Kick-off: strawberry harvesting robot on a rail platform

Growers with hanging strawberry beds can't find enough pickers. Their cooperative's engineering team wants a robot that picks at night in a closed, empty house. We expect to build five a year, at a build cost of about 45,000 euros each.

The site
- The working bay is 35.25 m long, with a concrete floor and free floor past both ends. Fruit hangs on both faces, 2.3 m apart.
- Pipes cross at 2.1 m. Under the beds, 300 mm above the floor is free and may be used.
- The air is damp and drips are common. Control boxes need IP54.
- Supply is 200 V single phase at one end of the bay, 1,400 W at most.

The fruit
- One berry weighs up to 50 g. Only its stem may be touched by the picking tool.
- Stems are 1 to 3 mm thick, are cut 600 to 800 mm above the floor, and lean up to 12 degrees sideways. Expect to know a stem's place to within 8 mm sideways.
- Allow 15 s from finding a fruit to laying it down.

The trays
- Growers keep their harvest tray: 540 x 260 x 80 mm, with a foot 250 mm wide and a ledge 60 mm above its underside. It takes 84 fruit in separate places, 2.5 kg in all.
- A bay gives about 220 ripe fruit a night. Nobody should have to change trays during the run.

Other needs
- Machine and platform together stay under 400 kg, so that a small crew can install them.
- The emergency stop meets category 3 of ISO 13849, with buttons within reach at both ends of the machine.

We have saws, mills, lathes and a small assembly hall. Our usual suppliers cover castings, sheet metal, plastics, printing, rubber, gears, heat treatment, coating, extrusions, electronics and automation catalogues.

## Design

**What the bay asks for**

Each fruit is light, so payload hardly matters. The difficulty is getting a small tool to either face of a 2.3 m bay, anywhere along 35 m, and bringing the fruit back to a tray. The loads that count are the machine's own weight, its starts and stops, and a person leaning on it.

**A low ladder instead of a long arm**

A cart with a six-axis arm would need over a metre of reach to each side, and that arm would take a large share of 45,000 euros. I use a short arm on a portal that crosses the bay, on a platform that runs along it. The platform is a ladder 3,400 mm long that uses the free height under the beds. Its highest part there is the cable chain, at 236 mm.

The cutting point reaches 492 mm from the swing axis. With 1,650 mm of cross travel, it spans 1,650 + 2 x 492 = 2,634 mm. Between faces 2,300 mm apart, about 1,320 mm of that travel is used, and the housings at the portal's sides stay about 50 mm off the nearer bed.

Welded steel would be stiffer but heavier, and would need fixtures. Slotted aluminium is sawn, drilled and bolted. With the portal, about 185 kg, at mid-span, the rear beam takes about 1,160 N over 2,300 mm. With a second moment of about 1.33 million mm⁴ it sags about 3 mm, at about 20 MPa. I accept that because the cameras ride on the arm's head and look again at each fruit.

**Rolling along the bay**

Four 80 mm steel wheels run on galvanised tube. Only the right-hand wheels are flanged, so the gauge needn't be exact. With the portal at its right end, its centre is 125 mm outside the right rail. The platform's weight still leaves about 29 kg on the left wheels. The worst wheel then carries about 1,600 N between bearings some 140 mm apart, which puts 71 MPa in its 20 mm stainless axle.

Rolling needs about 60 N, and starting at 0.2 m/s² another 60 N. The 200 W gearmotor gives 570 N, but the front wheels slip first: about 1,130 N x 0.15 = 170 N. Wheel counts therefore can't be trusted over 35 m, and steel marks near both stops correct them.

**Crossing without play or tipping**

A rack and pinion drives the cross axis. A belt over this length would stretch, and a long screw would sag. Rolling takes about 55 N, and starting 185 kg at 0.2 m/s² another 37 N, against the motor's 520 N. Four eccentric side rollers grip the rear bar, which also carries the rack, so the rear pair sets the backlash and the front pair takes out the play.

The store stands far back, up to 570 mm behind the rear rollers. By my estimate, 400 N pressing down there would lift the front. Two hooks run 1 mm under a ledge on the front bar to hold it.

**An arm that hangs**

A hanging arm leaves the space below it free for the tray. Its axes are swing, lift and reach.

- **Swing:** a servo drives a crossed-roller ring through 25:1 gearing and a 3:1 belt. About 17 kg at a 0.2 m radius, brought to 180 degrees/s in 0.2 s, needs 11 N m; 20 N m is available. The range is 250 degrees. Drawn in, the fingertips turn at 217 mm and pass in front of the portal.
- **Lift:** a separate screw and guide would put two tall members inside the swing. One 25 mm ball screw spline does both jobs. About 10 kg at 4 m/s² needs 140 N of the 430 N available, and a brake holds it. Its 400 mm stroke covers the stems and the lower height of the tray.
- **Reach:** a catalogue actuator with 300 mm stroke costs less than designing a slide for five machines. Bringing the 2.5 kg head to 500 mm/s in 0.1 s needs about 13 N of 88 N.

At the lowest lift, the column stands 408 mm out of its nut. Running the head out adds 7.4 N m, and the tips sink about 0.4 mm.

**Cutting and holding by the stem**

Suction would touch the fruit. Instead, two fingers close on the stem. A ground stainless blade meets an acetal stopper, and rubber cushions just below hold the stub. A 50 g fruit weighs 0.5 N, so at a friction of 0.3 the two cushions need under 1 N of the 34 N grip. What the blade and stopper leave them has to be worked out. The open tips form a V 21 mm wide, so a stem may be about 9 mm off centre. An air actuator tilts the fingers 15 degrees each way. It stops only at its ends and in the middle, so a stem can be 7.5 degrees off the nearest setting. A servo would remove that error but add weight and cost at the head.

**Three trays through one lift**

A tray is filled on a carrier under the arm, on the side away from the bed being picked. Its belts move it row by row under the fingers. The carrier slopes 9 degrees while filling, then an air cylinder levels it and a turntable lines it up with the store. Carrier and tray need less than 100 N of the cylinder's 190 N, and about 2 N m of the turntable's 8 N m.

The store has a lift, two fixed conveyors at different heights, and tongs that hold a spare tray by its ledge. Every exchange passes through the lift, so the lift and one other place must be free. Five places therefore work three trays, or 252 fruit. The lift raises about 120 N and its screw drive gives 300 N.

A foam liner has 84 pockets, staggered so that neighbours stand 37 mm apart.

**Making five a year**

No moulding or casting tool pays at this number. Frame members are sawn slotted sections. Button heads slide into the neighbour's slot and are tightened through a 7 mm hole, so most frame joints need no brackets. Sheet-metal parts are laser-cut, and folded, mostly with an inside radius of one thickness. Wheels, rollers and hubs are turned, and fingers are milled. The belt and pinion guards have awkward hollow shapes, so they are printed in nylon powder. The acrylic hood is draped hot over a form, which suits its single curve.

**Power, damp and stopping**

A battery would add weight and need charging. A spring reel with 40 m of cable lays it in a floor trough. At 7 A the cable loses about 4 V. Cable chains carry the leads across the platform, down the column and along the reach axis.

Controls sit in two folded steel housings with sealed lids and filtered fans. Four stop buttons, two at the rear and two beside the arm, act through two channels. They cut the drives, drop the brakes and vent the air.

**Assembly and service**

The track comes first, then the ladder, the table with its posts, the store, the roof and carrier, the housings, the arm, and last the panes and cables. Store conveyors, tongs and head are built on the bench. Side rollers are set from above. The blade comes off with two M2 screws, and the housing lids hang on hooks once unscrewed.

**Check against the brief**

- **Bay length:** met. Twelve 3 m lengths would cover the bay, but leave only 34.73 m between the marks that end a normal run, about 0.5 m too little. Rails and trough therefore have thirteen lengths of 2.85 m, 37.05 m in all, and run out onto the free floor past the bay. The platform itself takes 0.99 m of that, and the stops with the rail ends behind them 0.22 m, so travel is 35.84 m between the stops and 35.78 m between the marks, with 2.4 m of cable still on the reel.
- **Both faces:** met, with the housings about 50 mm off the nearer bed.
- **Stem height:** met, 523 to 923 mm for 600 to 800 mm.
- **Stem lean:** the range is met, 15 degrees each way for 12. Cutting a stem that is 7.5 degrees off the nearest of the three positions is to be tested.
- **Stem position:** to be tested. The V takes about 9 mm for 8 mm, but the arm's own error and the steps of the tilt come out of that last millimetre. If they take more, the tips must open wider.
- **Stem-only handling, 50 g, stems of 1 to 3 mm:** the fingers end 13 mm above the drawn fruit; the cushions' share of the grip is to be worked out; cutting is to be tested.
- **15 s a fruit:** to be tested. Moves in sequence take about 8 s at full speed, before acceleration and vision.
- **220 fruit a night:** met, 252.
- **Tray:** it fits, with 3 mm of play between guides, and has 84 places. Fruit wider than 37 mm will touch. Scaled from the drawn 22 g fruit, 36 mm wide, the average of 30 g is about 40 mm, so separate places are missed. Spread out to the tray's walls, seven staggered lines of twelve would still leave neighbours only about 39 mm apart. The growers must therefore say whether fruit may touch, or whether a tray may hold fewer; 220 fruit need 74 places in each of three trays.
- **Overhead room:** met, 1,878 mm with the lift fully up, under pipes at 2,100 mm.
- **Room under the beds:** met, 236 mm of 300 mm.
- **Mass:** estimated at 330 kg, including one length of track; to be weighed.
- **1,400 W:** to be measured. Motors, compressor and 24 V loads add up to 1,138 W before losses. If these pass the other 262 W, fewer motors may run at once.
- **IP54 and category 3 stop:** designed in, to be tested, and the category is also to be worked out, with its single dump valve. But the reach of the front buttons is missed. They stand 680 mm behind the base plate's front edge. Most people would have to lean over the plate, so this pair must move forward; a place clear of the arm has to be found, and its reach tried. The rear pair sits at 514 mm, below the 600 mm of ISO 13850, and must move up, off the housings.
- **Cost:** not costed; a priced parts list must be set against 45,000 euros. Sawn sections, the catalogue reach axis, air-driven tilt and tool-free parts serve it.

Weak spots: the front has no bumper or safety edge, so the house must stay closed during a run. A switch on each door must cut the supply at the feed box, through two channels, when the door opens; how a run is then started from outside, with nobody left in, has to be worked out. The cable reel's pull also comes out of the small traction margin, about 50 N. Its maker must state that pull; if it is too much, starts must be gentler.

The model that follows doesn't have these changes yet. Next come:

1. The door switches and the outside start. No machine is released without them.
2. The front buttons' new place and the rear buttons' new height, which hold up release too.

design.py (build123d, millimetres) builds the pieces and their assembly, and ends with product, the parts list, where each made piece names the folder of its shop programs. Part 1 of 6:

FILE: design.py
"""Strawberry harvester: a hanging cylindrical arm and a tray store on a two-axis rail platform."""

import functools
import math
from contextlib import contextmanager

from build123d import *


# ---------------------------------------------------------------- sizes
GRID = 40  # slotted aluminium, 8 mm slots, M8 core
CORE_TAP, KEY_HOLE, KEY_WAY = 20, 7, 9  # a button head in the mating slot is tightened through the key hole
PITCH = {2: 0.4, 2.5: 0.45, 3: 0.5, 4: 0.7, 5: 0.8, 6: 1, 8: 1.25}
CLEAR = {2: 2.4, 2.5: 2.9, 3: 3.4, 4: 4.5, 5: 5.5, 6: 6.6, 8: 9}
EDGE_BREAK = 0.3  # on cut edges that a hand meets

# track: thirteen lengths give 35.78 m between the marks for the 35.25 m aisle, with the end stops on the first and the last; one is drawn
TRACK_Y, TRACK_LENGTH, RAIL, RAIL_WALL = -1000, 2850, 50, 3
RAIL_X = (-1525, 775)
CHANNEL_X = (585, 675)
AISLE = (-640, 1000)  # 250
STOP_LENGTH, STOP_HIGH, STOP_HOLES, RIVET_NUT_D = 50, 50, (-12, 12), 9
ANCHORS, ANCHOR_D, ANCHOR_WAY, JOINER = (150, 1425, 2700), 11, 18, 50  # along a length
MARK, MARK_T, MARK_Z, MARK_HOLES = (90, 80, 32), 3, 16, (-25, 25)  # out from the rail, along it, top
MARK_LEAD, MARK_GAP, RAIL_EARTH_Y = 30, 4, 30  # a mark trips the aisle switch 30 before each stop
FEED_Y = -1030

# platform
BEAM, BEAM_X, BEAM_LENGTH, BEAM_Z = 80, -1740, 3400, 160
LADDER_Y = (-255, 735)  # inner faces of the beams
RUNG_PITCH, RUNG_Z = 520, 140
RUNG_X = [-1640 + k * RUNG_PITCH for k in range(7)]
BAR_X, BAR_LENGTH, BAR_HIGH, BAR_WALL = -1140, 2800, 50, 5
FRONT_BAR, REAR_BAR = (-215, 50), (460, 100)  # front face, width
BRACKET_HOLE, BRACKET_PAIR = 20, (-10, 10)
SHELF_LENGTH, SHELF_Z, SHELF_HOLES = 850, 128, (-300, 300)
WHEEL_D, AXLE_D, AXLE_OFF, WHEEL_PIN = 80, 20, 70, 41
AXLE_Z, CHEEK, AXLE_END, TREAD_HALF = RAIL + WHEEL_D / 2, 60, 95, RAIL / 2 + 1
HANGER_T = 6
CHEEK_HOLES, BEARING_EAR, COLLAR_SCREW = (-35.5, 35.5), 13, 26  # two-bolt flange bearing, 20 bore
HANGER_HOLES = [(x, -AXLE_OFF, z) for x in (-28, 28) for z in (50, 90)]
AISLE_MOTOR_X, AISLE_PIN = -1330, 105
CROSS, CROSS_FLAG_X = (-750, 900), -700
FLAG, FLAG_HOLE = (30, 20, 15), 20
MOTOR_TIE_X, CORD_CLAMP_HOLES, CORD_CLAMP_HIGH, PLATFORM_EARTH_X = (380, -60, -500, -900), (-13, 13), 20, 715
MODULE, PINION_TEETH, PINION_BORE, RACK_Z, RACK_PITCH_LINE = 2, 20, 15, 187, 18
RACK_GAPS = range(-126, 151)
RACK_HOLES = [round(k * math.pi * MODULE, 1) for k in range(-120, 151, 52)]
CROSS_CHAIN = dict(radius=42, high=24, wide=48, pitch=35, lower=1535, upper=630)
CROSS_CHAIN_AT = (-990, -368)
TRUNK = dict(mains=(10, 1, -10.5), motor=(10, 1, 0), encoder=(8, 1, 9.5), switch=(4, -4.5, -5.3), earth=(3, -4.5, 5.3))  # its leads: diameter, and place deep and across
GRIP, CHAIN_CLAMP, TRUNK_TIE, TRUNK_OUT_X = 0.4, (22, 38), (-115, -385), 670  # a clamp's bore is 0.4 under its cable
CLIP_X, CLIP_Y, CLIP_EYE, CLIP_T = RUNG_X[4] + GRID / 2, range(LADDER_Y[0] + AXLE_OFF, 600, 190), (6.5, 13), 2  # the first lies over the axle
WHEEL_PLATE_T, WHEEL_PLATE_HOLES = 4, (-57, 57)
AISLE_SWITCH_AT, SWITCH_COIL = (86, 85, MARK[2] + MARK_GAP + 10 - AXLE_Z), -10  # from the front flanged wheel
SWITCH_BRACKET_HOLES, SWITCH_LEAD_X, SWITCH_LEAD_Z = [(CHEEK, y, 48) for y in (15, 40)], (720, 850), 172
REEL_D, REEL_HIGH, REEL_Y, REEL_MOUTH, REEL_DOME = 400, 72, 1030, (170, -180, -40), 100
REEL_PLATE_T, REEL_HOLES, REEL_PLATE_HOLES = 8, 58, (-55, 55)
KEEPER, KEEPER_X, KEEPER_Z, KEEPER_HOLES = (2050, 15, 20), -950, 194, range(25, 2050, 250)
KEEPER_HOLE_D = 6  # room for M5 screws that stand up to 2000 apart
HOOK_X, HOOK_T, HOOK_PLAY, HOOK_HOLES = 160, 12, 1, (-133, -105)

# table and portal
HALF, POST_X = 215, 195
BASE_Y, BASE_Z, BASE_T, BASE_END, PORTAL_END = -490, 235, 6, 780, 1080
TRUCK_Y, TRUCK_HALF, TRUCK_T, TRUCK_TOP, TRUCK_OUT, ROLLER_X = 160, 552, 4, 264, 276, 246
TRUCK_HOLES = (-510, -170, 170, 510)
TRUCK_END_HOLES, LEAD_TIE_X, LEAD_TIE_Y, LEAD_TIE_EYE = [(x, -496) for x in (250, 260)], 232, range(-300, 0, 105), 8.5
ROLLER_Y, ROLLER_D, ROLLER_HOLES = (-350, 350), 40, (-43, 43)
SIDE_ROLLER_X, SIDE_ROLLER, ECCENTRIC, ECCENTRIC_D, STUD_LENGTH = 135, (32, 14), 0.8, 16, 25  # cam follower CFE12-1
GUIDE_BLOCK, GUIDE_BLOCK_HOLES, NUT_WAY, STUD_WASHER_T = (30, 170, 14), (-35, 35), 30, 2.5
UNDER_TIE_X, UNDER_TIE_Y, TUBE_TIE_X = 15, (-450, -335), -7  # saddles under the base plate keep the carrier's leads and tubes off the front beam
CHAIN_ARM_Z, BRACKET_T = 238, 4
POST_Y, TOP_Z = (120, 580, 1060), 1210
POST_Z = BASE_Z + GRID
ROOF_Z = TOP_Z + 2 * GRID
ARM_X, ARM_Y = 15, -245  # the swing axis
JIB_X, JIB_Y, MID_Y, REAR_TIE_Y = (ARM_X - 85, ARM_X + 85), -330, 250, 1020
UPRIGHT_Y, UPRIGHT_LENGTH = 60, 290
HOOD_R, HOOD_T, HOOD_Z, HOOD_HIGH, HOOD_GAP = 248, 4, 1284, 296, 66
HOOD_HOLES, STANDOFF_D, STANDOFF_WALL, WASHER_T = (1330, 1540), 16, 4.5, 1.6
BACK_HOLES, BACK_NOTCH = (1370, 1540), (-178, -148, 1312)  # the hood's back
CABLE_TIE_Z, TIE_SCREW = range(440, 1100, 130), 12
RISE_X, LOOP_SHELF_Z, LOOP_SHELF_Y, LOOP_SHELF_T, LOOP_SHELF_HOLE, LOOP_TIE = 150, 1362, -58, 3, 20, 18  # the fixed end of the swing's cable loop
PANE_T, PANE_Z, PANE_HOLES = 2, (604, 1208), (680, 1130)
STOP_BOX_Y, STOP_BOX_HALF, STOP_BOX_HOLES = 190, 42, (-34, 34)
LEFT_TIE_HOLE = 52
PINION_Y = sum(REAR_BAR) + RACK_PITCH_LINE + MODULE * PINION_TEETH / 2
STRIKER_Y, STRIKER_D = 697, 20
PINION_GUARD_HOLES, PINION_GUARD_EAR = [(-39, 9), (39, 9)], 4
WORM_HOLES = [(x, y) for x in (-19, 19) for y in (-25, 25)]

# housings, in their own frame: x out from the posts, y from the middle, z up from the bottom
HOUSING_Y, HOUSING_Z, HOUSING_HALF, HOUSING_T = 520, 279, 420, 2
HOUSING_HIGH, HOUSING_TOP, HOUSING_WIDE, HOUSING_KNEE = 310, 97, 207, 125
HOUSING_HOLES, LID_HOLES, LID_T, LID_EDGE = (70, 260), range(-380, 381, 152), 1.5, 14
LID_GASKET, LID_GAP, STANDOFF_HOLE = (20, 833, 3), 2, 7.1  # the lid stops on standoffs, 2 off its flanges
GROMMET_D, GROMMET_Z, GROMMET_X, LINK_Y = 38, 32, (42, 110), (220, 130)
STOP_BUTTON_AT, RESET_AT, MAIN_SWITCH_AT, CONTROL_HOLE = (70, 235), (110, 170), (140, 85), 22.5  # IEC 60947 22 mm controls
LID_HOOKS, LID_HOOK_DEEP, SEAL_BACK, SEAL_DEEP, SEAL_SQUEEZE = (90, 370), 11, 3, 9, 1
FAN_AT, FAN_HOLE = {1: (135, 340), -1: (135, 250)}, (92, 92)
OUTLET_AT, OUTLET_HOLE = {1: (-220, 264), -1: (-310, 264)}, (130, 50)
DUMP_AT, DUMP_HOLES, PRESSURE_SWITCH_AT, DRAIN_AT, LEAD_BUSH_HOLE = (-130, 215), (-32, 32), (25, 15), (120, -170), 6.5
DRIVE_Y, DRIVE_Z, DRIVE_HOLES = (-320, -270, -220, -165, -110), 120, (-80, 80)
DIN_Y, DIN_Z, DIN_LENGTH, DIN_HOLES, DIN_GAP = 163, 140, 482, (-215, 0, 215), 3
TERMINAL_Y, TERMINAL_Z, TERMINAL_LENGTH, TERMINAL_HOLES = (-42, 285), 258, 180, (-70, 70)  # one rail for the mains, one for 24 V
TERMINAL, WAY_PITCH, WAY_ROWS = (60, 42), 8, (-18, 18)  # high and deep; a way takes one lead
CORD_GRIP_AT = (168, 40)
EARTH_Y, EARTH_Z, LID_EARTH_Z, FRAME_EARTH_Z = 500, 45, 70, 300
COMPUTER_AT, COMPUTER_HOLES = (250, 150), [(y, z) for y in (-122, 122) for z in (-60, 60)]
COMPRESSOR_AT, COMPRESSOR_HOLES = (100, -290), [(x, y) for x in (-62, 62) for y in (-80, 80)]
VALVES_AT, VALVES_HOLES = (20, 170), (-52, 52)

# tray store
TRAY, TRAY_LEDGE = (540, 260, 80), 60
GUIDE_GAP, FLARE, FLARE_ANGLE = 253, 25, 15  # the guides take the tray's foot, which is 250 wide
PAD_T, LINER_T, POCKET_D, POCKET_PITCH, POCKETS = 20, 10, 26, (38, 32), (12, 7)
STORE_GUIDE_T, STORE_GUIDE_HALF, STORE_GUIDE_Z, STATION_X, STATION_HOLE = 2, 230, (6, 25, 46), -114, -28
STRIP_Y, STRIP_T, LIFT_FLAG_X, SWITCH_SET = 225, 4, 156, 5  # each level switch can be set 5 up or down
BELT_D, BELT_R, FLANGE_D, WAIST_D, PULLEY_WIDE = 8, 26, 56, 26, 18
STORE_INNER, STORE_ROLLERS, SIDE_T, SIDE_HALF, SIDE_TOP, SIDE_FOOT = 66, 230, 3, 260, 22, 43
STUB_SHOULDER, BEARING = 4, (10, 22, 6)  # 6900 ball bearing
SPACER_D, STORE_SPACERS, SPACER_Z, FOOT_X = 16, (-110, 110), 13.5, 85
TIE_HOLES, CARRIAGE_HOLES = (-240, 240), (-50, 50)
MOTOR_HOLES = [(a, b) for a in (-17.5, 17.5) for b in (-17.5, 17.5)]
PIVOT_Z, CARRIER_AXIS, LEVEL_PITCH = 371, 47, 417
LEVEL_Z = [PIVOT_Z + CARRIER_AXIS + k * LEVEL_PITCH for k in range(2)]  # the lower belts lie flush with the levelled carrier
LIFT_Y, STORE_Y, HIGH_TIE_Z = 280, 820, 1000
TIE_Z = [z - SIDE_FOOT - GRID / 2 for z in LEVEL_Z]
SIDE_RAIL_Z, ROD_X, ROD_Y, ROD_D, LEAD_Y, TRAY_LIFT = 941, 148, 320, 16, 240, 530  # stroke
HOLDER_HOLES, BUSH_HOLES, LIFT_REST = (215, 345), (-19, 19), (0, 280)
LIFT_TIE_Z = 680  # the lift's moving leads hang from the left middle post
CARRIAGE_T, HOLDER_T, STOP_PLATE_T, STOP_PLATE_HOLES = 8, 8, 5, (-50, 50)
STOP_SET_BACK = 30  # a stored tray stands 20 clear of one on the lift
TONG_X, TONG_Y, TONG_Z, TONG_PIN_Z, TONG_STROKE, TONG_SWING = 120, 298, 1190, 1125, 20, 7
TONG_T, TONG_GAP, JAW, JAW_AT, JAW_LENGTH = 6, 0.5, 12, (11.5, -172), 300
TONG_PLAY = 6  # the jaws swing in this far under the ledge, and the lift then sets the tray down on them
TONG_PLATE_HOLES = [(x, z) for x in (-70, 70) for z in (TOP_Z + 20, TOP_Z + 60)]
TONG_CYLINDER_Z, CYLINDER, CYLINDER_HOLES = 1180, 40, (-14, 14)
SWITCH_PROUD = 4  # a cylinder's switch
TONG_SENSOR_AT, TONG_SENSOR_HOLE = (-POST_X, POST_Y[0] - GRID / 2, 1038), 44

# tray carrier, in its own frame: x down the slope from the pivot, z square to the belts
TURN_Y, TURN_Z, TURN_T, TURN_HOLES, TABLE_HOLES = -250, 281, 4, 32, 55  # turntable
PIVOT_X, SLOPE = -235, 9
CARRIER_INNER, CARRIER_T, CARRIER_DEEP, CARRIER_ROLLERS = 100, 4, 25, (-250, 330)
YOKE_ROD = (172, 32)
FLANGED_RODS, ROD_FLANGE_T, ROD_FLANGE_HOLES = [YOKE_ROD, (252, 32)], 5, [(x, z) for x in (-14, 14) for z in (-26, 2)]
CARRIER_RODS, CARRIER_ROD_D = [(0, 0), (-150, 56), (94, 9), (288, 9)], 12
GUIDE_X, GUIDE_HALF, GUIDE_HOLES, GUIDE_Z = 115, 162, (-135, 0, 135), 47
TAKE_UP_T, TAKE_UP_CLAMP, JACK_Z, JACK_OFF, JACK_TIP, LUG_X, LUG_T, LUG_HOLES = 8, (-225, 56), 24, 6, -204, -165, 10, (-10, 10)
TRAY_X, EYE_X, EYE_HOLES, EYE_Z, EYE_WINDOW = -154, 80, (-35, 35), 81, 6
SADDLE_X, SADDLE_Z, SADDLE_EYE = (135, 218, 283), 49, 5
REST_X, REST_T, REST_HOLES, REST_Z = (-12, 58), 6, (8, 38), 13
COVER_X, COVER_Y, COVER_HOLES, COVER_VENTS = 9, -438, (-24, 24), (-9, 9)
TURN_SOCKET, LIP_SCREWS = (20, -150, 21), (-228, -160, -28)
VALVE_AT, VALVE_HOLES = (-59, -415), (-34, 34)

SWING, LIFT, REACH, TILT, JAW_STROKE = (-224, 26), (-155, 245), 300, 15, 6
SWING_PLATE_T, RING_Z, RING = 12, 1300, (80, 165, 22)  # RU124 crossed-roller ring
RING_INNER, RING_OUTER, RING_HOLES, RING_SCREWS = 97, 148, 10, 5  # bolt circles
SWING_SWITCH_AT = (93, 62)  # the dog reaches it at a swing of 14
DOG, DOG_R, DOG_ANGLE, DOG_HOLES = (36, 20, 30), 118, 9, (-9, 9)
SWING_BUFFER, SWING_BUFFER_R, OVERRUN = (25, 30), 122, 1.5  # the dog meets a buffer 1.5 degrees past each end
SWING_PLATE_HOLES, SWING_MOTOR_Y, BRIDGE_HOLES, BRIDGE_TOP = (-67, 115), 305, (-25, 25), 1360
SWING_TEETH, LIFT_TEETH, REACH_TEETH, RIM_WIDE = (32, 96), (20, 60), 24, 19  # 5M, 5M and 3M belts
TABLE_Z, TABLE_T, FLANGE_T, HUB_D, HUB_BOTTOM, HOUSING_TOP_Z = 1346, 10, 8, 112, 1238, 1432  # hub
SPLINE_CIRCLE, NUT_CIRCLE, NUT_FACE_CIRCLE, NUT_TOP = 52, 66, 42, 1462
NUT_RIM_D, NUT_PULLEY_BORE, NUT_PULLEY_COLLAR = 52, 34, (60, 3)
COLUMN_D, COLUMN_Z, COLUMN_TOP, SPIGOT, BUFFER_T = 25, 976, 1625, (20, 14), 8
LIFT_MOTOR_X, LIFT_MOTOR_Z, STAND_T, STAND_WEB = -157, 1500, 5, -62
RISER_Y, RISER_TIE_Z = 86, 1445
NIP_GAP, NIP_WALL, SWING_NIP_HOLES, LIFT_NIP_HOLES = 4, 3, (125, 225), (85, 110)  # a gap that no fingertip enters, ISO 13857
MOTOR_FOOT_HOLES = [(x, y) for x in (-104, -82) for y in (-52, 52)]
GUARD_X, GUARD_Y, GUARD_HIGH, GUARD_HOLES = (60, 203), (-50, 82), 240, (122, 165)
DROP_CHAIN = dict(radius=58, high=30, wide=40, pitch=44, lower=611, upper=191)
DROP_X, DROP_Y, DROP_Z = 130, 55, 719
CHAIN_HOLES, CHAIN_END = (-8, 8), 15
SLIDE_CHAIN = dict(radius=40, high=26, wide=35, pitch=31, lower=69, upper=230)
SLIDE_CHAIN_AT = (119, -96, 873)
SLIDE_Z, ARM_PLATE_T, COLUMN_CIRCLE = 926, 5, 40
SLIDE_HOLES = [(x, y) for x in (-66, 109) for y in (-15, 15)]
SLIDE_ENDS, SLIDE_SCREW_Z, CARRIAGE_X, CARRIAGE_LENGTH = (-234, 187), 908, 110, 60
REACH_BELT, REACH_DROP, REACH_TAKE_UP, REACH_HOLE = 177, 4.5, (-1, 3), 16.3
REACH_MOTOR = (181, -math.sqrt(((REACH_BELT - 3 * REACH_TEETH) / 2) ** 2 - REACH_DROP**2), SLIDE_SCREW_Z - REACH_DROP)  # the belt is taut
BELT_COVER_HOLES, BELT_COVER_SEAT = (-19, -29), 30.5
HEAD_Z, HEAD_T, HEAD_X, HEAD_HALF, CAMERA_PLATE_T = 878, 12, 33, 30, 8
HEAD_HOLES = [(x, y) for x in (CARRIAGE_X - 20, CARRIAGE_X + 20) for y in (-24, 24)]
HEAD_END_HOLES, HEAD_SIDE_HOLES = (-18, 18), (50, 75)
PLUG, SOCKET_DEEP, CAMERA_SOCKET = (14.5, 36), 8, 14  # M12 connector, IEC 61076-2-101
CAMERAS, CAMERA_HOLES = [(-52, 741), (52, 741), (0, 718)], [(-14, 14), (14, -14)]
LAMP_Z, LAMP, LAMP_POCKET, LAMP_HOLES, LAMP_LEAD = 798, (180, 38, 30), (164, 30, 21), (-50, 50), -77
BOARD, BOARD_HOLES, WINDOW_HOLES = (144, 26, 1.6), (-67, 67), [(x, y) for x in (-86, 86) for y in (-11, 11)]
BOARD_CORNER, GASKET_T, GASKET_SHUT = 2, 1.5, 1
WRIST_Z, WRIST_HOLES, STEM_X, STEM_LENGTH, STEM_HOLES, GRIPPER_LENGTH = 678, (-11, 11), -17, 106, (-9, 9), 37
FINGER_LENGTH, FINGER_HOLES, BLADE_HOLES, BLADE_Y, BLADE_ANGLE, FRUIT_X = 57, (-4, -10), (-28, -46), 6.3, 20, -32
STEM_D, FRUIT_SENSOR_T = 12, 3.5
MOUTH, MOUTH_DEEP = 4.5, 9  # the open fingers make a V that is 21 wide
SENSOR_HOLES, STEM_BORE, STEM_HUB = (-7, 7), 16, 20

X, Y, Z = Vector(1, 0, 0), Vector(0, 1, 0), Vector(0, 0, 1)
CUT, KEEP = Mode.SUBTRACT, Mode.INTERSECT
SIDES = (-1, 1)

# ---------------------------------------------------------------- features
PIECES, HOLES, AS_CUT = {}, [], []


def piece(name, **facts):
    """Enters a piece in the parts list. The shape that it gives carries the table of its holes, and its shape as cut if its edges are broken."""

    def enter(make):
        @functools.cache
        @functools.wraps(make)
        def built():
            HOLES.clear()
            part = make()
            part.holes, part.as_cut = list(HOLES), AS_CUT.pop() if AS_CUT else None
            return part

        PIECES[name] = (built, facts)
        return built

    return enter


def made(name, material, finish, **facts):
    return piece(name, folder=name.lower().replace(" ", "_").replace("-", "_"), material=material, finish=finish, **facts)


def bought(name, sold_as, finish, grams, **facts):
    return piece(name, bought=sold_as, finish=finish, grams=grams, **facts)


def block(x0, x1, y0, y1, z0, z1, mode=Mode.ADD):
    with Locations(((x0 + x1) / 2, (y0 + y1) / 2, (z0 + z1) / 2)):
        Box(abs(x1 - x0), abs(y1 - y0), abs(z1 - z0), mode=mode)


def rod(starts, way, d, length, mode=Mode.ADD):
    with Locations(*[Plane(start, z_dir=way) for start in (starts if isinstance(starts, list) else [starts])]):
        Cylinder(d / 2, length, align=(Align.CENTER, Align.CENTER, Align.MIN), mode=mode)


def drill(points, way, d, depth, kind="drill", through=True):
    """Holes that enter at the points and run along way. A blind one ends in the drill's point."""
    rod(list(points), way, d, depth, CUT)
    if not through:
        with Locations(*[Plane(Vector(p) + way * depth, z_dir=way) for p in points]):
            Cone(d / 2, 0, 0.3 * d, align=(Align.CENTER, Align.CENTER, Align.MIN), mode=CUT)
    if kind:
        HOLES.extend(dict(kind=kind, at=Vector(p), way=way, d=d, depth=depth, through=through) for p in points)


def ream(points, way, d, depth):
    drill(points, way, d, depth, "ream")


def tap(points, way, size, depth, through=True):
    """Threads, plain at the major diameter. A blind one is drilled three pitches deeper."""
    rod(list(points), way, size, depth, CUT)
    if not through:
        drill(points, way, round(size - PITCH[size], 1), depth + 3 * PITCH[size], None, False)
    HOLES.extend(dict(kind="tap", at=Vector(p), way=way, d=size, depth=depth, through=through) for p in points)


def sheet_rim(part, t):
    """The cut edges round both faces of a flat or folded sheet, without those of its holes."""
    beside = {}
    for face in part.faces():
        for edge in face.outer_wire().edges():
            beside.setdefault(edge, []).append(face.normal_at(edge @ 0.5))
    return [edge for edge, normals in beside.items() if len(normals) == 2 and abs(normals[0].dot(normals[1])) < 0.01 and abs(edge.length - t) > 0.001]


def break_edges(part, edges):
    """The last feature of a piece that cannot be tumbled."""
    AS_CUT.append(part)
    chamfer(edges, EDGE_BREAK)


def outline(*corners):
    """A polygon; a third number rounds that corner."""
    turning = sum(a[0] * b[1] - b[0] * a[1] for a, b in zip(corners, corners[1:] + corners[:1]))
    with BuildSketch(mode=Mode.PRIVATE) as sketch:
        Polygon(*[c[:2] for c in (corners if turning > 0 else corners[::-1])], align=None)
        for x, y, radius in (c for c in corners if len(c) == 3 and c[2]):
            fillet(sketch.vertices().sort_by_distance((x, y, 0))[0], radius)
    return sketch.sketch


def oblong(a0, a1, b0, b1, radius=0):
    return outline((a0, b0, radius), (a1, b0, radius), (a1, b1, radius), (a0, b1, radius))


def slot(a, b, wide):
    a, b = Vector(a), Vector(b)
    with BuildSketch(mode=Mode.PRIVATE) as sketch:
        with Locations((a + b) / 2):
            SlotCenterToCenter((b - a).length, wide, rotation=math.degrees(math.atan2((b - a).Y, (b - a).X)))
    return sketch.sketch


def folded(t, *path, radius=None):
    """The section of a bent sheet about its middle line; the inside radius is one thickness unless given."""
    points, radius = [Vector(p) for p in path], radius or t
    runs = [(b - a).normalized() for a, b in zip(points, points[1:])]
    faces = {1: [], -1: []}
    for point, before, after in zip(points, runs[:1] + runs, runs + runs[-1:]):
        mitre, turn = Z.cross(before + after) / (1 + before.dot(after)), before.cross(after).Z
        for side, face in faces.items():
            corner = point + mitre * (side * t / 2)
            face.append((corner.X, corner.Y, 0 if abs(turn) < 1e-6 else radius + t * (side * turn < 0)))
    return outline(*faces[1], *faces[-1][::-1])


def prism(sketch, axis, start, end, mode=Mode.ADD):
    """Extrudes a sketch along X (drawn in y, z), Y (drawn in x, z) or Z (drawn in x, y)."""
    plane = Plane.YZ.offset(start) if axis is X else Plane.XZ.offset(-start) if axis is Y else Plane.XY.offset(start)
    extrude(plane * sketch, abs(end - start), dir=axis * math.copysign(1, end - start), mode=mode)


def turned(*profile, mode=Mode.ADD):
    """Revolves a half section, given as (radius, z), about Z."""
    revolve(Plane.XZ * outline(*profile), Axis.Z, mode=mode)


def circle_of(d, count, z=0, first=0):
    return [Vector(d / 2, 0, z).rotate(Axis.Z, first + 360 * k / count) for k in range(count)]


def square_of(half, z=0):
    return [(x * half, y * half, z) for x in SIDES for y in SIDES]


# ---------------------------------------------------------------- slotted sections
T_SLOT = [(-4, 1), (-4, -4), (-10, -4), (-10, -8), (-5.5, -12.5), (5.5, -12.5), (10, -8), (10, -4), (4, -4), (4, 1)]
SMALL_SLOT = [(-3, 1), (-3, -2), (-5, -2), (-5, -4), (-3, -6), (3, -6), (5, -4), (5, -2), (3, -2), (3, 1)]
CORE_D = 6.8


@functools.cache
def slotted_section(wide, high):
    """40 x 40, 40 x 80 or 80 x 80, by the number of cells."""
    xs, ys = [[GRID * (k - (n - 1) / 2) for k in range(n)] for n in (wide, high)]
    w, h = GRID * wide / 2, GRID * high / 2
    with BuildSketch(mode=Mode.PRIVATE) as section:
        RectangleRounded(2 * w, 2 * h, 2)
        with Locations(*[Location((x, s * h), 90 - 90 * s) for x in xs for s in SIDES], *[Location((s * w, y), -90 * s) for y in ys for s in SIDES]):
            add(outline(*T_SLOT), mode=CUT)
        with GridLocations(GRID, GRID, wide, high):
            Circle(CORE_D / 2, mode=CUT)
        with GridLocations(2 * w - 10, 2 * h - 10, 2, 2):
            Rectangle(5.6, 5.6, mode=CUT)
        if high == 2:
            waist = [(w - 2.2, 7.8), (w - 9.4, 7.8), (w - 14.1, 12.5)]
            quarter = waist + [(12.5, 12.5)] + [p[::-1] for p in waist[::-1]] if wide == 2 else waist
            half = quarter + [(-x, y) for x, y in quarter[::-1]]
            add(outline(*half, *[(-x, -y) for x, y in half]), mode=CUT)
    return section.sketch


@functools.cache
def rung_section():
    """40 x 40 with two 6 mm slots a side."""
    with BuildSketch(mode=Mode.PRIVATE) as section:
        RectangleRounded(GRID, GRID, 2)
        with PolarLocations(GRID / 2, 4):
            with Locations(*[Location((0, y), -90) for y in BRACKET_PAIR]):
                add(outline(*SMALL_SLOT), mode=CUT)
        Circle(CORE_D / 2, mode=CUT)
        with PolarLocations(9, 4):
            Rectangle(5, 10, mode=CUT)
    return section.sketch


def core_taps(axis, length, cells=(0,)):
    for start, way in ((axis * 0, axis), (axis * length, -axis)):
        tap([start + Z * z for z in cells], way, 8, CORE_TAP)


def hollow_section(wide, high, wall, radius):
    with BuildSketch(mode=Mode.PRIVATE) as section:
        add(oblong(-wide / 2, wide / 2, 0, high, radius))
        add(oblong(wall - wide / 2, wide / 2 - wall, wall, high - wall, max(radius - wall, 0)), mode=CUT)
    return section.sketch


ALU, PROFILE, SHEET_ALU, STEEL, THIN_STEEL = "aluminium 6061-T6", "aluminium 6063-T6", "aluminium 5052-H32", "mild steel S235", "steel DC01"
BRIGHT, CREAM, BLACK, TINT = "aluminium", "#bab5aa paint", "#1d1d1f paint", "#6e2a32 clear"
BLACK_PLASTIC, GREY_PLASTIC, DARK = "#19191a plastic", "#b4b5b7 plastic", "#45463f paint"
OLIVE, BLACK_ALU = "#75736a paint", "#1d1d1f anodised aluminium"
TWO_CELLS = (-GRID / 2, GRID / 2)

# ---------------------------------------------------------------- standard parts
HEADS = {"ISO4762": {2: 3.8, 2.5: 4.5, 3: 5.5, 4: 7, 5: 8.5, 6: 10, 8: 13}, "ISO7380": {3: 5.7, 4: 7.6, 5: 9.5, 6: 10.5, 8: 14}}
NUTS = {3: (5.5, 2.4), 4: (7, 3.2), 5: (8, 4.7), 6: (10, 5.2)}  # ISO 4032: across flats, height
KEYS = {14: (5, 2), 15: (5, 2), 20: (6, 2.5)}  # ISO 773, by shaft: width, height over the shaft
CLINCH_HOLE, LUG_SHEET, LUG_END = 5.4, 0.8, Vector(16, 0, 2.4)
CAP, BUTTON, GRUB, STUD = "ISO4762", "ISO7380", "ISO4026", "ROD"


@functools.cache
def make_screw(standard, size, length):
    r, tip = size / 2, min(0.12 * size, 0.6)
    shank = [(0, -length), (r - tip, -length), (r, tip - length), (r, 0)]
    with BuildPart() as screw:
        if standard in (GRUB, STUD):
            top, head = 0, []
        elif standard == CAP:
            top, out = size, HEADS[CAP][size] / 2
            head = [(out, 0), (out, 0.9 * top), (out - 0.1 * top, top)]
        else:
            top, out = 0.55 * size, HEADS[BUTTON][size] / 2
            head = [(out, 0), (out, 0.15 * top), (0.9 * out, 0.4 * top), (0.42 * out, top)]
        turned(*shank, *head, (0, top))
        with BuildSketch(Plane.XY.offset(top)):
            RegularPolygon({CAP: 0.45, BUTTON: 0.34, GRUB: 0.28, STUD: 0.28}[standard] * size, 6)
        extrude(amount=-(0.35 if standard == BUTTON else 0.55) * size, mode=CUT)
    return screw.part


def spring_pin(d, length):
    """Sold 0.3 over its size, and drawn as it sits in its hole."""
    r = d / 2 + 0.02
    with BuildPart() as pin:
        turned((d / 4, 0), (r - 0.6, 0), (r, 1), (r, length - 1), (r - 0.6, length), (d / 4, length))
    return pin.part


@bought("Spring pin 6x36", "coiled spring pin ISO 8750, 6 x 36", "stainless steel", 6)
def make_spring_pin_6x36():
    return spring_pin(6, 36)


@bought("Spring pin 8x24", "coiled spring pin ISO 8750, 8 x 24", "stainless steel", 7)
def make_spring_pin_8x24():
    return spring_pin(8, 24)


@piece("Clinch nut", bought="CLINCH M4")
def make_clinch_nut():
    with BuildPart() as nut:
        turned((2, -0.9), (CLINCH_HOLE / 2, -0.9), (CLINCH_HOLE / 2, 0), (3.95, 0), (3.95, 2), (2, 2))
    return nut.part


@piece("Earth stud", bought="STUD M4x10")
def make_earth_stud():
    with BuildPart() as stud:
        turned((0, 0), (2, 0), (2, 9.5), (1.5, 10), (0, 10))
    return stud.part


@bought("Earth lug", "toothed ring terminal 5.3 for 2.5 mm2, which bites through paint and anodising", "zinc steel", 2)
def make_earth_lug():
    with BuildPart() as lug:
        rod((0, 0, 0), Z, 10, LUG_SHEET)
        block(0, 10, -2, 2, 0, LUG_SHEET)
        rod(LUG_END, -X, 4.5, 9)
        rod((0, 0, 0), Z, 5.3, LUG_SHEET, CUT)
    return lug.part


def hexagon_nut(size, flats, high, insert=False):
    with BuildPart() as nut:
        with BuildSketch():
            RegularPolygon(flats / 2, 6, major_radius=False)
        extrude(amount=high)
        turned((size / 2, 0), (flats / 2, 0), (flats, high / 2), (flats / 2, high), (size / 2, high), mode=KEEP)
        if insert:
            turned((size / 2, high), (0.47 * flats, high), (0.4 * flats, high + 0.3 * size), (size / 2, high + 0.3 * size))
    return nut.part


@functools.cache
def make_nut(size, insert):
    return hexagon_nut(size, *NUTS[size], insert)


def plain_washer(bore, d, t):
    with BuildPart() as washer:
        turned((bore / 2, 0), (d / 2, 0), (d / 2, t), (bore / 2, t))
    return washer.part


def hammer_nut(size, opening, lip, span, thick):
    """Goes in through the slot and is turned a quarter. z = 0 is the section's face, x runs along the slot."""
    with BuildPart() as nut:
        prism(oblong(0.1 - opening / 2, opening / 2 - 0.1, -span / 2, span / 2, 1.5), Z, -lip - thick, -lip)
        rod((0, 0, -lip), Z, opening - 0.2, lip - 0.4)
        tap([(0, 0, -0.4)], -Z, size, lip + thick - 0.4)
    return nut.part


@bought("Slot nut M6", "hammer nut M6 for an 8 mm slot", "zinc steel", 4)
def make_slot_nut_m6():
    return hammer_nut(6, 8, 4, 16, 4)


@bought("Slot nut M5", "hammer nut M5 for an 8 mm slot", "zinc steel", 4)
def make_slot_nut_m5():
    return hammer_nut(5, 8, 4, 16, 4)


@bought("Rung nut", "hammer nut M4 for a 6 mm slot", "zinc steel", 1)
def make_rung_nut():
    return hammer_nut(4, 6, 2, 9, 2)


@piece("Bearing inner ring", bought="BEARING 6900")
def make_bearing_inner_ring():
    with BuildPart() as ring:
        turned((BEARING[0] / 2, 0), (6.9, 0), (6.9, BEARING[2]), (BEARING[0] / 2, BEARING[2]))
    return ring.part


@piece("Bearing outer ring", bought="BEARING 6900")
def make_bearing_outer_ring():
    with BuildPart() as ring:
        turned((7, 0), (BEARING[1] / 2, 0), (BEARING[1] / 2, BEARING[2]), (7, BEARING[2]))
        chamfer(ring.edges().filter_by(GeomType.CIRCLE).group_by(SortBy.RADIUS)[-1], 0.3)
    return ring.part


@bought("M12 plug", "moulded M12 plug, eight pins, A-coded, IEC 61076-2-101", BLACK_PLASTIC, 15, threads=[dict(male=True, d=12, pitch=1, **{"from": [0, 0, 0], "to": [0, 0, 1 - SOCKET_DEEP]})])
def make_m12_plug():
    r, long = PLUG[0] / 2, PLUG[1]
    with BuildPart() as plug:
        turned((0, 1 - SOCKET_DEEP), (6, 1 - SOCKET_DEEP), (6, 0), (r, 0), (r, 9), (5.5, 9), (5.5, 10), (6.5, 10), (6.5, 24), (4, long), (0, long))
    return plug.part


def plug_socket(mouth, way):
    rod(mouth, way, 12, SOCKET_DEEP, CUT)
    HOLES.append(dict(kind="tap", at=Vector(mouth), way=way, d=12, pitch=1, depth=SOCKET_DEEP, through=False))


def cable_chain(radius, high, wide, pitch, lower, upper, plates, clamped=()):
    """A chain that folds about the origin on the -x side. plates: which face of its lower and upper end is screwed down, -1 the under side.
    clamped: the leads that a clamp in each end bracket grips. Its hinged links and the clamps' shells are one solid"""
    facets = round(math.pi * radius / pitch)
    bend = [(-math.sin(math.pi * k / facets), -math.cos(math.pi * k / facets)) for k in range(facets + 1)]
    edge = lambda r: [(lower, -r), *[(r * x, r * z) for x, z in bend], (upper, r)]
    joints = [(x * radius, z * radius) for x, z in bend]
    bars = [Rot(0, 180 * (k + 0.5) / facets, 0) * Pos(0, 0, -(radius + s * (high / 2 - 1.3)) * math.cos(math.pi / 2 / facets)) for k in range(facets) for s in SIDES]
    for run, z in ((lower, -radius), (upper, radius)):
        links = range(int((run - 2 * CHAIN_END) / pitch))
        joints += [((k + 1) * pitch, z) for k in links]
        bars += [Pos((k + 0.5) * pitch, 0, z + s * (high / 2 - 1.25)) for k in links for s in SIDES]
    with BuildPart() as chain:
        for side in SIDES:
            prism(outline(*edge(radius + high / 2), *edge(radius - high / 2)[::-1]), Y, side * wide / 2, side * (wide / 2 - 3))
        with Locations(*bars):
            Box(0.5 * pitch, wide - 6, 2.5)
        rod([(x, -wide / 2, z) for x, z in joints], Y, 0.3 * high, 0.8, CUT)
        rod([(x, wide / 2, z) for x, z in joints], -Y, 0.3 * high, 0.8, CUT)
        for run, z, face in ((lower, -radius, plates[0]), (upper, radius, plates[1])):
            block(run - 2 * CHAIN_END, run, 3 - wide / 2, wide / 2 - 3, z + face * high / 2, z + face * (high / 2 - 3))
            drill([(run - CHAIN_END, y, z + face * high / 2) for y in CHAIN_HOLES], Z * -face, CLEAR[4], 3)
            if clamped:
                near, far = [run - d for d in CHAIN_CLAMP]
                block(far, near, 3 - wide / 2, wide / 2 - 3, z - high / 2, z + high / 2)
                for d, deep, across in clamped:
                    rod((far, -across, z + deep * math.copysign(1, z)), X, d - GRIP, near - far, CUT)
    return chain.part


def toothed_pulley(teeth, pitch, wide, flanges=True):
    """The rim of a timing pulley from z = 0 to wide, its flanges included."""
    r = rim_radius(teeth, pitch)
    with BuildSketch(mode=Mode.PRIVATE) as rim:
        Circle(r)
        with PolarLocations(r - 0.1 * pitch, teeth):
            Circle(0.3 * pitch, mode=CUT)
    prism(rim.sketch, Z, 0, wide)
    if flanges:
        rod([(0, 0, 0), (0, 0, wide - 1)], Z, 2 * r + pitch, 1)


def rim_radius(teeth, pitch):
    return teeth * pitch / math.tau - 0.12 * pitch


def belt_loop(r0, r1, centres, grow=0):
    """The outline round a circle at the origin and another on +x."""
    lean = (r0 - r1) / centres
    touch = Vector(lean, math.sqrt(1 - lean**2))
    a, b = touch * (r0 + grow), X * centres + touch * (r1 + grow)
    with BuildSketch(mode=Mode.PRIVATE) as loop:
        with BuildLine():
            ThreePointArc((a.X, a.Y), (-r0 - grow, 0), (a.X, -a.Y))
            Line((a.X, -a.Y), (b.X, -b.Y))
            ThreePointArc((b.X, -b.Y), (centres + r1 + grow, 0), (b.X, b.Y))
            Line((b.X, b.Y), (a.X, a.Y))
        make_face()
    return loop.sketch


def timing_belt(teeth, pitch, centres, wide):
    """The belt's back; its teeth lie in the pulleys' grooves"""
    radii = [rim_radius(n, pitch) for n in teeth]
    with BuildPart() as belt:
        prism(belt_loop(*radii, centres, 0.35 * pitch), Z, 0, wide)
        prism(belt_loop(*radii, centres), Z, 0, wide, CUT)
    return belt.part


def servo_case(square, circle, pilot, shaft, length, hole):
    """A servo that stands on its flange at z = 0, with its shaft toward -z."""
    h, corner = square / 2, square / 4
    waist = [(h, h - corner), (h - corner, h - corner), (h - corner, h)]
    with BuildPart() as case:
        prism(oblong(-h, h, -h, h, square / 12), Z, 0, square / 10)
        prism(outline(*[tuple(Vector(p).rotate(Axis.Z, 90 * k))[:2] for k in range(4) for p in waist]), Z, 0, 0.8 * length)
        rod((0, 0, 0), Z, square - 2, 0.8 * length)
        rod((0, 0, 0.8 * length), Z, square - 6, 0.2 * length)
        rod((0, 0, 0), -Z, pilot, 2.5)
        for z in (0.55 * length, 0.84 * length):  # sockets for power and encoder
            block(-0.18 * square, 0.18 * square, 0, h + 0.14 * square, z, z + 0.12 * length)
        drill(circle_of(circle, 4, 0, 45), Z, hole, square / 10)
        rod((0, 0, -2.5), Z, shaft + 0.1, 22.5, CUT)
    return case.part


def flatted_shaft(d, length, inside=20):
    """A motor's output, from z = inside down to -length, with a flat toward +x."""
    with BuildPart() as shaft:
        rod((0, 0, inside), -Z, d, inside + length)
        chamfer(shaft.edges().sort_by(Axis.Z)[0], 0.5)
        block(d / 2 - 0.5, d, -d, d, -length, -4, CUT)
    return shaft.part


def keyed_shaft(d, length, key_length, inside=20):
    """A gearbox's output, sold with its key, which lies toward +x."""
    wide, proud = KEYS[d]
    with BuildPart() as shaft:
        rod((0, 0, inside), -Z, d, inside + length)
        chamfer(shaft.edges().sort_by(Axis.Z)[0], 0.5)
        prism(slot((0, 2 + wide / 2 - length), (0, 2 + key_length - wide / 2 - length), wide), X, 0, d / 2 + proud)
    return shaft.part


def keyway(bore, start, end):
    wide, proud = KEYS[bore]
    block(0, bore / 2 + proud + 0.3, -wide / 2, wide / 2, start, end, CUT)


def worm_case(holes, size, face, thick, motor_d, motor_length, bore):
    """A right-angle gearmotor that stands on its output face at z = 0, with its motor toward +y."""
    with BuildPart() as case:
        prism(oblong(-face[0] / 2, face[0] / 2, -face[1] / 2, face[1] / 2, 8), Z, 0, thick)
        rod((0, face[1] / 2, thick / 2), Y, motor_d, motor_length)
        rod((0, face[1] / 2 + motor_length, thick / 2), Y, 0.8 * motor_d, 35)  # brake and encoder
        rod((0, 0, 0), Z, bore + 0.1, thick, CUT)
        tap([(x, y, 0) for x, y in holes], Z, size, 2.5 * size, False)
    return case.part


# ---------------------------------------------------------------- track and platform
BAR_Z, BEAM_UNDER, TROUGH_X = RUNG_Z + GRID / 2, BEAM_Z - BEAM / 2, sum(CHANNEL_X) / 2
FRONT_SLOT, REAR_SLOT = LADDER_Y[0] - GRID / 2, LADDER_Y[1] + GRID / 2  # the inner slots of the beams
HANGER_TOP = BEAM_Z + BEAM / 2 - AXLE_Z
WHEEL_PLATE_SCREWS = [(x, -AXLE_OFF - GRID / 2, HANGER_TOP) for x in WHEEL_PLATE_HOLES]
BAR_HOLES = [x + d - BAR_X for x in RUNG_X[1:] for d in BRACKET_PAIR]
TRACK_STOP_Y = (LADDER_Y[0] + AISLE[0] - STOP_LENGTH / 2, LADDER_Y[1] + AISLE[1] + STOP_LENGTH / 2)
CHAIN_ANCHOR_X = CROSS_CHAIN_AT[0] + CROSS_CHAIN["lower"] - CHAIN_END
SHELF_X = [BEAM_X + (k + 0.5) * SHELF_LENGTH for k in range(4)]
GUIDED_WHEEL = Vector(RAIL_X[1], LADDER_Y[0] + AXLE_OFF, AXLE_Z)
MARK_Y = [GUIDED_WHEEL.Y + AISLE_SWITCH_AT[1] + SWITCH_COIL + end + side * (MARK[1] / 2 - MARK_LEAD) for end, side in zip(AISLE, SIDES)]
REEL_X, REEL_Z, KEEPER_Y = TROUGH_X - REEL_MOUTH[0], BEAM_UNDER - REEL_PLATE_T, sum(FRONT_BAR)
REEL_SCREWS = [(x, REAR_SLOT + y - REEL_Y, 0) for x in REEL_PLATE_HOLES for y in (0, GRID)]


@made("Floor rail", STEEL, "zinc steel")
def make_floor_rail():
    """M10 socket screws drop through the tread and hold the bottom wall to anchors in the floor. The wheels pass on the lands beside the openings."""
    with BuildPart() as rail:
        prism(hollow_section(RAIL, RAIL, RAIL_WALL, 2 * RAIL_WALL), Y, 0, TRACK_LENGTH)
        drill([(0, y, RAIL) for y in ANCHORS], -Z, ANCHOR_WAY, RAIL_WALL)
        drill([(0, y, 0) for y in ANCHORS], Z, ANCHOR_D, RAIL_WALL)
        tap([(RAIL / 2, y + d - TRACK_Y, MARK_Z) for y in MARK_Y for d in MARK_HOLES], -X, 5, RAIL_WALL)
        tap([(-RAIL / 2, RAIL_EARTH_Y, RAIL / 2)], X, 5, RAIL_WALL)
        drill([(0, y - TRACK_Y + d, RAIL) for y in TRACK_STOP_Y for d in STOP_HOLES], -Z, RIVET_NUT_D, RAIL_WALL)
        mouths = rail.faces().sort_by(Axis.Z)[-1].edges().filter_by(GeomType.CIRCLE).group_by(SortBy.RADIUS)[-1]
        break_edges(rail.part, [*rail.faces().filter_by(Axis.Y).edges(), *mouths])
    return rail.part


@bought("Rail joiner", "ribbed die-cast connector for a 50 x 50 x 3 tube, 100 long", "zinc steel", 190, material="aluminium A380")
def make_rail_joiner():
    """Half of it is driven into each length, and keeps their treads and sides in line."""
    wide = RAIL - 2 * RAIL_WALL + 0.06
    with BuildPart() as joiner:
        prism(hollow_section(wide, wide, 4, 5).moved(Pos(0, (RAIL - wide) / 2)), Y, -JOINER, JOINER)
        chamfer([edge for face in joiner.faces().filter_by(Axis.Y) for edge in face.outer_wire().edges()], 1)
    return joiner.part


@bought("Feed box", "floor socket box 200 V 16 A, IP67, with 30 mA leakage breaker, earth terminals and locking plug with cable grip", GREY_PLASTIC, 900)
def make_feed_box():
    """Anchored at the head of the track. Its breaker guards the trailing cable."""
    with BuildPart() as box:
        prism(oblong(-60, 60, -130, -20, 6), Z, 0, 70)
        prism(oblong(-80, 80, -90, -60, 4), Z, 0, 5)
        rod((0, -20, 16), Y, 28, 20)
        drill([(s * 70, -75, 0) for s in SIDES], Z, CLEAR[8], 5)
    return box.part

@bought("Cable reel", "enclosed spring cable reel for 40 m of 3 x 2.5 mm2, three slip rings 250 V 16 A, IP55, with roller mouth and cable", BLACK, 14600)
def make_cable_reel():
    """Lies flat, lays the cable in the trough on the way out and takes it up on the way back. At the far stop 37.6 m are out and 2.4 m stay wound. Its drum is undrawn"""
    x, y, z = REEL_MOUTH
    with BuildPart() as reel:
        turned((0, -REEL_HIGH), (REEL_D / 2, -REEL_HIGH, 10), (REEL_D / 2, 0, 10), (REEL_DOME / 2, 0), (REEL_DOME / 2, 38, 6), (0, 38))
        prism(oblong(x - 22, x + 22, z - 22, z + 22, 6), Y, y, 0)
        rod((x, y, z), Y, 14, 20, CUT)
        tap(square_of(REEL_HOLES), -Z, 6, 12, False)
    return reel.part


@made("Reel plate", STEEL, "zinc steel")
def make_reel_plate():
    with BuildPart() as plate:
        prism(oblong(-75, 75, LADDER_Y[1] + 4 - REEL_Y, 75, 8), Z, 0, REEL_PLATE_T)
        drill([(0, 0, 0)], Z, REEL_DOME + 2, REEL_PLATE_T)
        drill(square_of(REEL_HOLES) + REEL_SCREWS, Z, CLEAR[6], REEL_PLATE_T)
        break_edges(plate.part, sheet_rim(plate.part, REEL_PLATE_T))
    return plate.part


@made("Switch bracket", STEEL, "zinc steel")
def make_switch_bracket():
    """Holds the aisle switch on the hanger of a flanged wheel, so that one rail places both switch and marks. It stays 40 outside the end stops."""
    t, (x, y, z), (_, first, high) = BRACKET_T, AISLE_SWITCH_AT, SWITCH_BRACKET_HOLES[0]
    with BuildPart() as bracket:
        prism(folded(t, (CHEEK + t / 2, high), (CHEEK + t / 2, z + t / 2), (x + 15, z + t / 2)), Y, y - 20, y + 10)
        prism(outline((first - 10, high - 12, 4), (y + 10, high - 12), (y + 10, high + 12, 4), (first - 10, high + 12, 4)), X, CHEEK, CHEEK + t)
        drill(SWITCH_BRACKET_HOLES, X, CLEAR[5], t)
        tap([(x + d, y, z) for d in SENSOR_HOLES], Z, 3, t)
    return bracket.part


@made("Rail mark", STEEL, "zinc steel")
def make_rail_mark():
    """Stands out from the side of the guiding rail, and covers the whole aisle switch from its edge to the end stop."""
    t, (wide, long, top) = MARK_T, MARK
    with BuildPart() as mark:
        prism(folded(t, (t / 2, 6), (t / 2, top - t / 2), (wide, top - t / 2)), Y, -long / 2, long / 2)
        drill([(0, y, MARK_Z) for y in MARK_HOLES], X, CLEAR[5], t)
    return mark.part


@made("Floor channel", PROFILE, BRIGHT)
def make_floor_channel():
    """Two of them make the trough of the trailing cable."""
    with BuildPart() as channel:
        prism(oblong(-30, 30, 0, 25), Y, 0, TRACK_LENGTH)
        prism(oblong(-27, 27, 0, 22), Y, 0, TRACK_LENGTH, CUT)
        drill([(0, y, 25) for y in (35, TRACK_LENGTH - 35)], -Z, 9, 3)  # M8 floor anchors
        break_edges(channel.part, channel.faces().filter_by(Axis.Y).edges())
    return channel.part


@bought("Rivet nut", "knurled flush blind rivet nut M6, 9 x 14", "zinc steel", 4)
def make_rivet_nut():  # the bulge that setting raises under the wall is left undrawn
    r = RIVET_NUT_D / 2 + 0.02
    with BuildPart() as nut:
        turned((3.4, 0), (r, 0), (r, -13), (r - 0.5, -14), (2.5, -14), (2.5, -6), (3.4, -6))
        tap([(0, 0, -6)], -Z, 6, 8)
    return nut.part


@bought("Cord clamp", "two-shell cable clamp for 10 mm, polyamide", BLACK_PLASTIC, 16, material="PA6")
def make_cord_clamp():
    with BuildPart() as clamp:
        prism(oblong(-20, 20, -10, 10, 4), Z, -CORD_CLAMP_HIGH, 0)
        rod((0, -10, -CORD_CLAMP_HIGH / 2), Y, TRUNK["mains"][0] - GRIP, 20, CUT)
        drill([(x, 0, 0) for x in CORD_CLAMP_HOLES], -Z, CLEAR[5], CORD_CLAMP_HIGH)
    return clamp.part


@bought("Cable clip", "rubber-lined stainless P-clip for 10 mm, DIN 3016", "stainless steel", 5)
def make_cable_clip():
    x, z = CLIP_EYE
    with BuildPart() as clip:
        prism(outline((-6, -6, 5), (6, -6, 5), (6, z), (-6, z)), X, 0, CLIP_T)
        rod((x, -6, z), Y, 2 * x - 0.4, 12)
        rod((x, -6, z), Y, TRUNK["mains"][0] - GRIP, 12, CUT)
        drill([(0, 0, 0)], X, CLEAR[4], CLIP_T)
    return clip.part


@made("Home flag", STEEL, "zinc steel")
def make_home_flag():
    """What a home switch senses: one on the rear beam, one on the lift carriage."""
    long, wide, high = FLAG
    with BuildPart() as flag:
        block(0, long, -wide / 2, wide / 2, -high / 2, high / 2)
        drill([(FLAG_HOLE, 0, high / 2)], -Z, CLEAR[6], high)
    return flag.part


@bought("End stop", "urethane stop block 50 x 40 x 50, 95 Shore A, with moulded-in steel bushes", "black plastic", 140, material="TPU")
def make_end_stop():
    with BuildPart() as stop:
        prism(oblong(-20, 20, -STOP_LENGTH / 2, STOP_LENGTH / 2, 3), Z, 0, STOP_HIGH)
        drill([(0, y, 0) for y in STOP_HOLES], Z, CLEAR[6], STOP_HIGH)
        drill([(0, y, 20) for y in STOP_HOLES], Z, 11, STOP_HIGH)
    return stop.part


@made("Platform beam", PROFILE, BRIGHT)
def make_platform_beam():
    with BuildPart() as beam:
        prism(slotted_section(2, 2), X, 0, BEAM_LENGTH)
        drill([(x - BEAM_X, -BEAM / 2, RUNG_Z - BEAM_Z) for x in RUNG_X], Y, KEY_HOLE, BEAM)
    return beam.part


@made("Rung", PROFILE, BRIGHT)
def make_rung():
    with BuildPart() as rung:
        prism(rung_section(), Y, 0, LADDER_Y[1] - LADDER_Y[0])
        core_taps(Y, LADDER_Y[1] - LADDER_Y[0])
    return rung.part


def running_bar(wide):
    prism(hollow_section(wide, BAR_HIGH, BAR_WALL, 0), X, 0, BAR_LENGTH)
    tap([(x, -wide / 2, BRACKET_HOLE) for x in BAR_HOLES], Y, 5, BAR_WALL)


@made("Front bar", PROFILE, BRIGHT)
def make_front_bar():
    with BuildPart() as bar:
        running_bar(FRONT_BAR[1])
        tap([(KEEPER_X + x - BAR_X, FRONT_BAR[1] / 2, KEEPER_Z - BAR_Z) for x in KEEPER_HOLES], -Y, 5, BAR_WALL)
    return bar.part


@made("Keeper rail", PROFILE, BRIGHT)
def make_keeper_rail():
    """A ledge behind the front bar, under which the table's hooks run. It is set parallel to the bar's tread before its screws are tightened."""
    long, deep, high = KEEPER
    with BuildPart() as rail:
        block(0, long, 0, deep, -high / 2, high / 2)
        drill([(x, 0, 0) for x in KEEPER_HOLES], Y, KEEPER_HOLE_D, deep)
    return rail.part


@made("Rear bar", PROFILE, BRIGHT)
def make_rear_bar():
    with BuildPart() as bar:
        running_bar(REAR_BAR[1])
        tap([(x - BAR_X, REAR_BAR[1] / 2, RACK_Z - BAR_Z) for x in RACK_HOLES], -Y, 5, BAR_WALL)
    return bar.part


def tube_plug(wide):
    with BuildPart() as plug:
        prism(oblong(-wide / 2, wide / 2, 0, BAR_HIGH, 1), X, -3, 0)
        prism(hollow_section(wide - 2 * BAR_WALL + 0.08, BAR_HIGH - 2 * BAR_WALL + 0.08, 2, 2).moved(Pos(0, BAR_WALL - 0.04)), X, 0, 6)
    return plug.part


@bought("Front plug", "ribbed plug for a 50 x 50 x 5 tube", GREY_PLASTIC, 10, material="LDPE")
def make_front_plug():
    return tube_plug(FRONT_BAR[1])


@bought("Rear plug", "ribbed plug for a 100 x 50 x 5 tube", GREY_PLASTIC, 18, material="LDPE")
def make_rear_plug():
    return tube_plug(REAR_BAR[1])


@bought("Ribbed bracket", "die-cast corner bracket 38 x 38 x 38, four holes", BRIGHT, 45, material="aluminium A380")
def make_ribbed_bracket():
    with BuildPart() as bracket:
        prism(outline((0, 0), (0, 38), (-4, 38), (-4, 4), (-38, 4), (-38, 0)), X, -19, 19)
        for x in (-19, -1.25, 16.5):
            prism(outline((-4, 4), (-4, 38), (-38, 4)), X, x, x + 2.5)
        drill([(x, 0, BRACKET_HOLE) for x in BRACKET_PAIR], -Y, CLEAR[5], 4)
        drill([(x, -BRACKET_HOLE, 0) for x in BRACKET_PAIR], Z, CLEAR[5], 4)
    return bracket.part


@made("Chain shelf", "galvanised steel DX51D", "zinc steel")
def make_chain_shelf():
    with BuildPart() as shelf:
        prism(folded(2, (-1, 24), (-1, -1), (-60, -1), (-60, -20)), X, 0.5 - SHELF_LENGTH / 2, SHELF_LENGTH / 2 - 0.5)
        drill([(x, -2, RUNG_Z - SHELF_Z) for x in SHELF_HOLES], Y, CLEAR[6], 2)
        x, y = CHAIN_ANCHOR_X - SHELF_X[2], CROSS_CHAIN_AT[1] - LADDER_Y[0] + BEAM
        drill([(x, y + d, 0) for d in CHAIN_HOLES], -Z, CLINCH_HOLE, 2)
        prism(oblong(x + 26, x + 80, y - 17, y + 21, 6), Z, -2, 0, CUT)  # drain and cable way
        cable_way = [edge for face in shelf.faces().filter_by(Axis.Z) for edge in face.inner_wires().sort_by(SortBy.LENGTH)[-1:].edges()]
        break_edges(shelf.part, sheet_rim(shelf.part, 2) + cable_way)
    return shelf.part


@bought("Cross chain", "cable chain 24 x 48, R42, 67 links, with end brackets and a screwed strain-relief clamp in each", BLACK_PLASTIC, 1550, material="PA6")
def make_cross_chain():
    return cable_chain(**CROSS_CHAIN, plates=(-1, -1), clamped=TRUNK.values())


@made("Wheel hanger", STEEL, DARK)
def make_wheel_hanger():
    t = HANGER_T
    with BuildPart() as hanger:
        prism(folded(t, (t / 2 - CHEEK, 52), (t / 2 - CHEEK, t / 2 - AXLE_OFF), (CHEEK - t / 2, t / 2 - AXLE_OFF), (CHEEK - t / 2, 52)), Z, -32, 65)
        prism(outline((-42, 65), (42, 65), (42, HANGER_TOP, 6), (-42, HANGER_TOP, 6)), Y, -AXLE_OFF, t - AXLE_OFF)
        drill(HANGER_HOLES, Y, CLEAR[6], t)
        for side in SIDES:
            drill([(side * CHEEK, 0, 0)], X * -side, 24, t)
            tap([(side * CHEEK, y, 0) for y in CHEEK_HOLES], X * -side, 6, t)
        tap(SWITCH_BRACKET_HOLES, -X, 5, t)
    return hanger.part


@made("Wheel plate", STEEL, "#a9a9a6 paint")
def make_wheel_plate():
    """Lies on the beam over a wheel. The hanger's top edge bears against it."""
    with BuildPart() as plate:
        prism(oblong(-78, 78, -AXLE_OFF - GRID, 10 - AXLE_OFF, 3), Z, HANGER_TOP, HANGER_TOP + WHEEL_PLATE_T)
        drill(WHEEL_PLATE_SCREWS, Z, CLEAR[6], WHEEL_PLATE_T)
    return plate.part


FLANGE_UNIT = "two-bolt flange bearing unit, 20 bore, sealed, with set-screw collar"


@bought("Flange bearing", FLANGE_UNIT, "zinc steel", 130)
def make_flange_bearing():
    with BuildPart() as housing:
        with BuildSketch():
            add(slot(*[(0, y) for y in CHEEK_HOLES], 19))
            Ellipse(27, 38)
        extrude(amount=BEARING_EAR)
        rod((0, 0, 0), Z, 50, 20)
        rod((0, 0, 0), Z, 28.1, 20, CUT)
        drill([(0, y, 0) for y in CHEEK_HOLES], Z, 7, BEARING_EAR)
    return housing.part


@bought("Flange bearing collar", FLANGE_UNIT, "steel", 60)
def make_flange_bearing_collar():
    with BuildPart() as collar:
        turned((AXLE_D / 2, 2), (14, 2), (14, 20.5), (16, 20.5), (16, 31), (AXLE_D / 2, 31))
        tap([(16, 0, COLLAR_SCREW)], -X, 5, 7)
    return collar.part


def rail_wheel(*rim):
    bore = AXLE_D / 2
    first, face = rim[0][1], rim[-1][1]
    turned((bore, first + 1), (bore + 1, first), *rim, (18, face), (18, 48), (17, 49), (bore + 1, 49), (bore, 48))
    ream([(0, 18, WHEEL_PIN)], -Y, 6, 36)


@made("Plain wheel", "steel C45", "zinc steel")
def make_plain_wheel():
    r = WHEEL_D / 2
    with BuildPart() as wheel:
        rail_wheel((r - 1, -24), (r, -23), (r, 23), (r - 1, 24))
    return wheel.part


@made("Flanged wheel", "steel C45", "zinc steel")
def make_flanged_wheel():
    r, gap = WHEEL_D / 2, TREAD_HALF
    with BuildPart() as wheel:
        rail_wheel((r + 6, -32), (r + 7, -31), (r + 7, -gap), (r, -gap), (r, gap), (r + 7, gap), (r + 7, 31), (r + 6, 32))
    return wheel.part


def axle(gauge):
    rod((-AXLE_END, 0, 0), X, AXLE_D, gauge + 2 * AXLE_END)
    ream([(x + WHEEL_PIN, 0, AXLE_D / 2) for x in {0, gauge}], -Z, 6, AXLE_D)


@made("Drive axle", "stainless steel 304", "stainless steel")
def make_drive_axle():
    with BuildPart() as shaft:
        axle(RAIL_X[1] - RAIL_X[0])
        ream([(AISLE_MOTOR_X + CHEEK + AISLE_PIN - RAIL_X[0], 0, AXLE_D / 2)], -Z, 6, AXLE_D)
    return shaft.part


@made("Short axle", "stainless steel 304", "stainless steel")
def make_short_axle():
    with BuildPart() as shaft:
        axle(0)
    return shaft.part


AISLE_UNIT = "worm gear motor 200 V 200 W, 60:1, with brake, encoder and 20 hollow shaft"
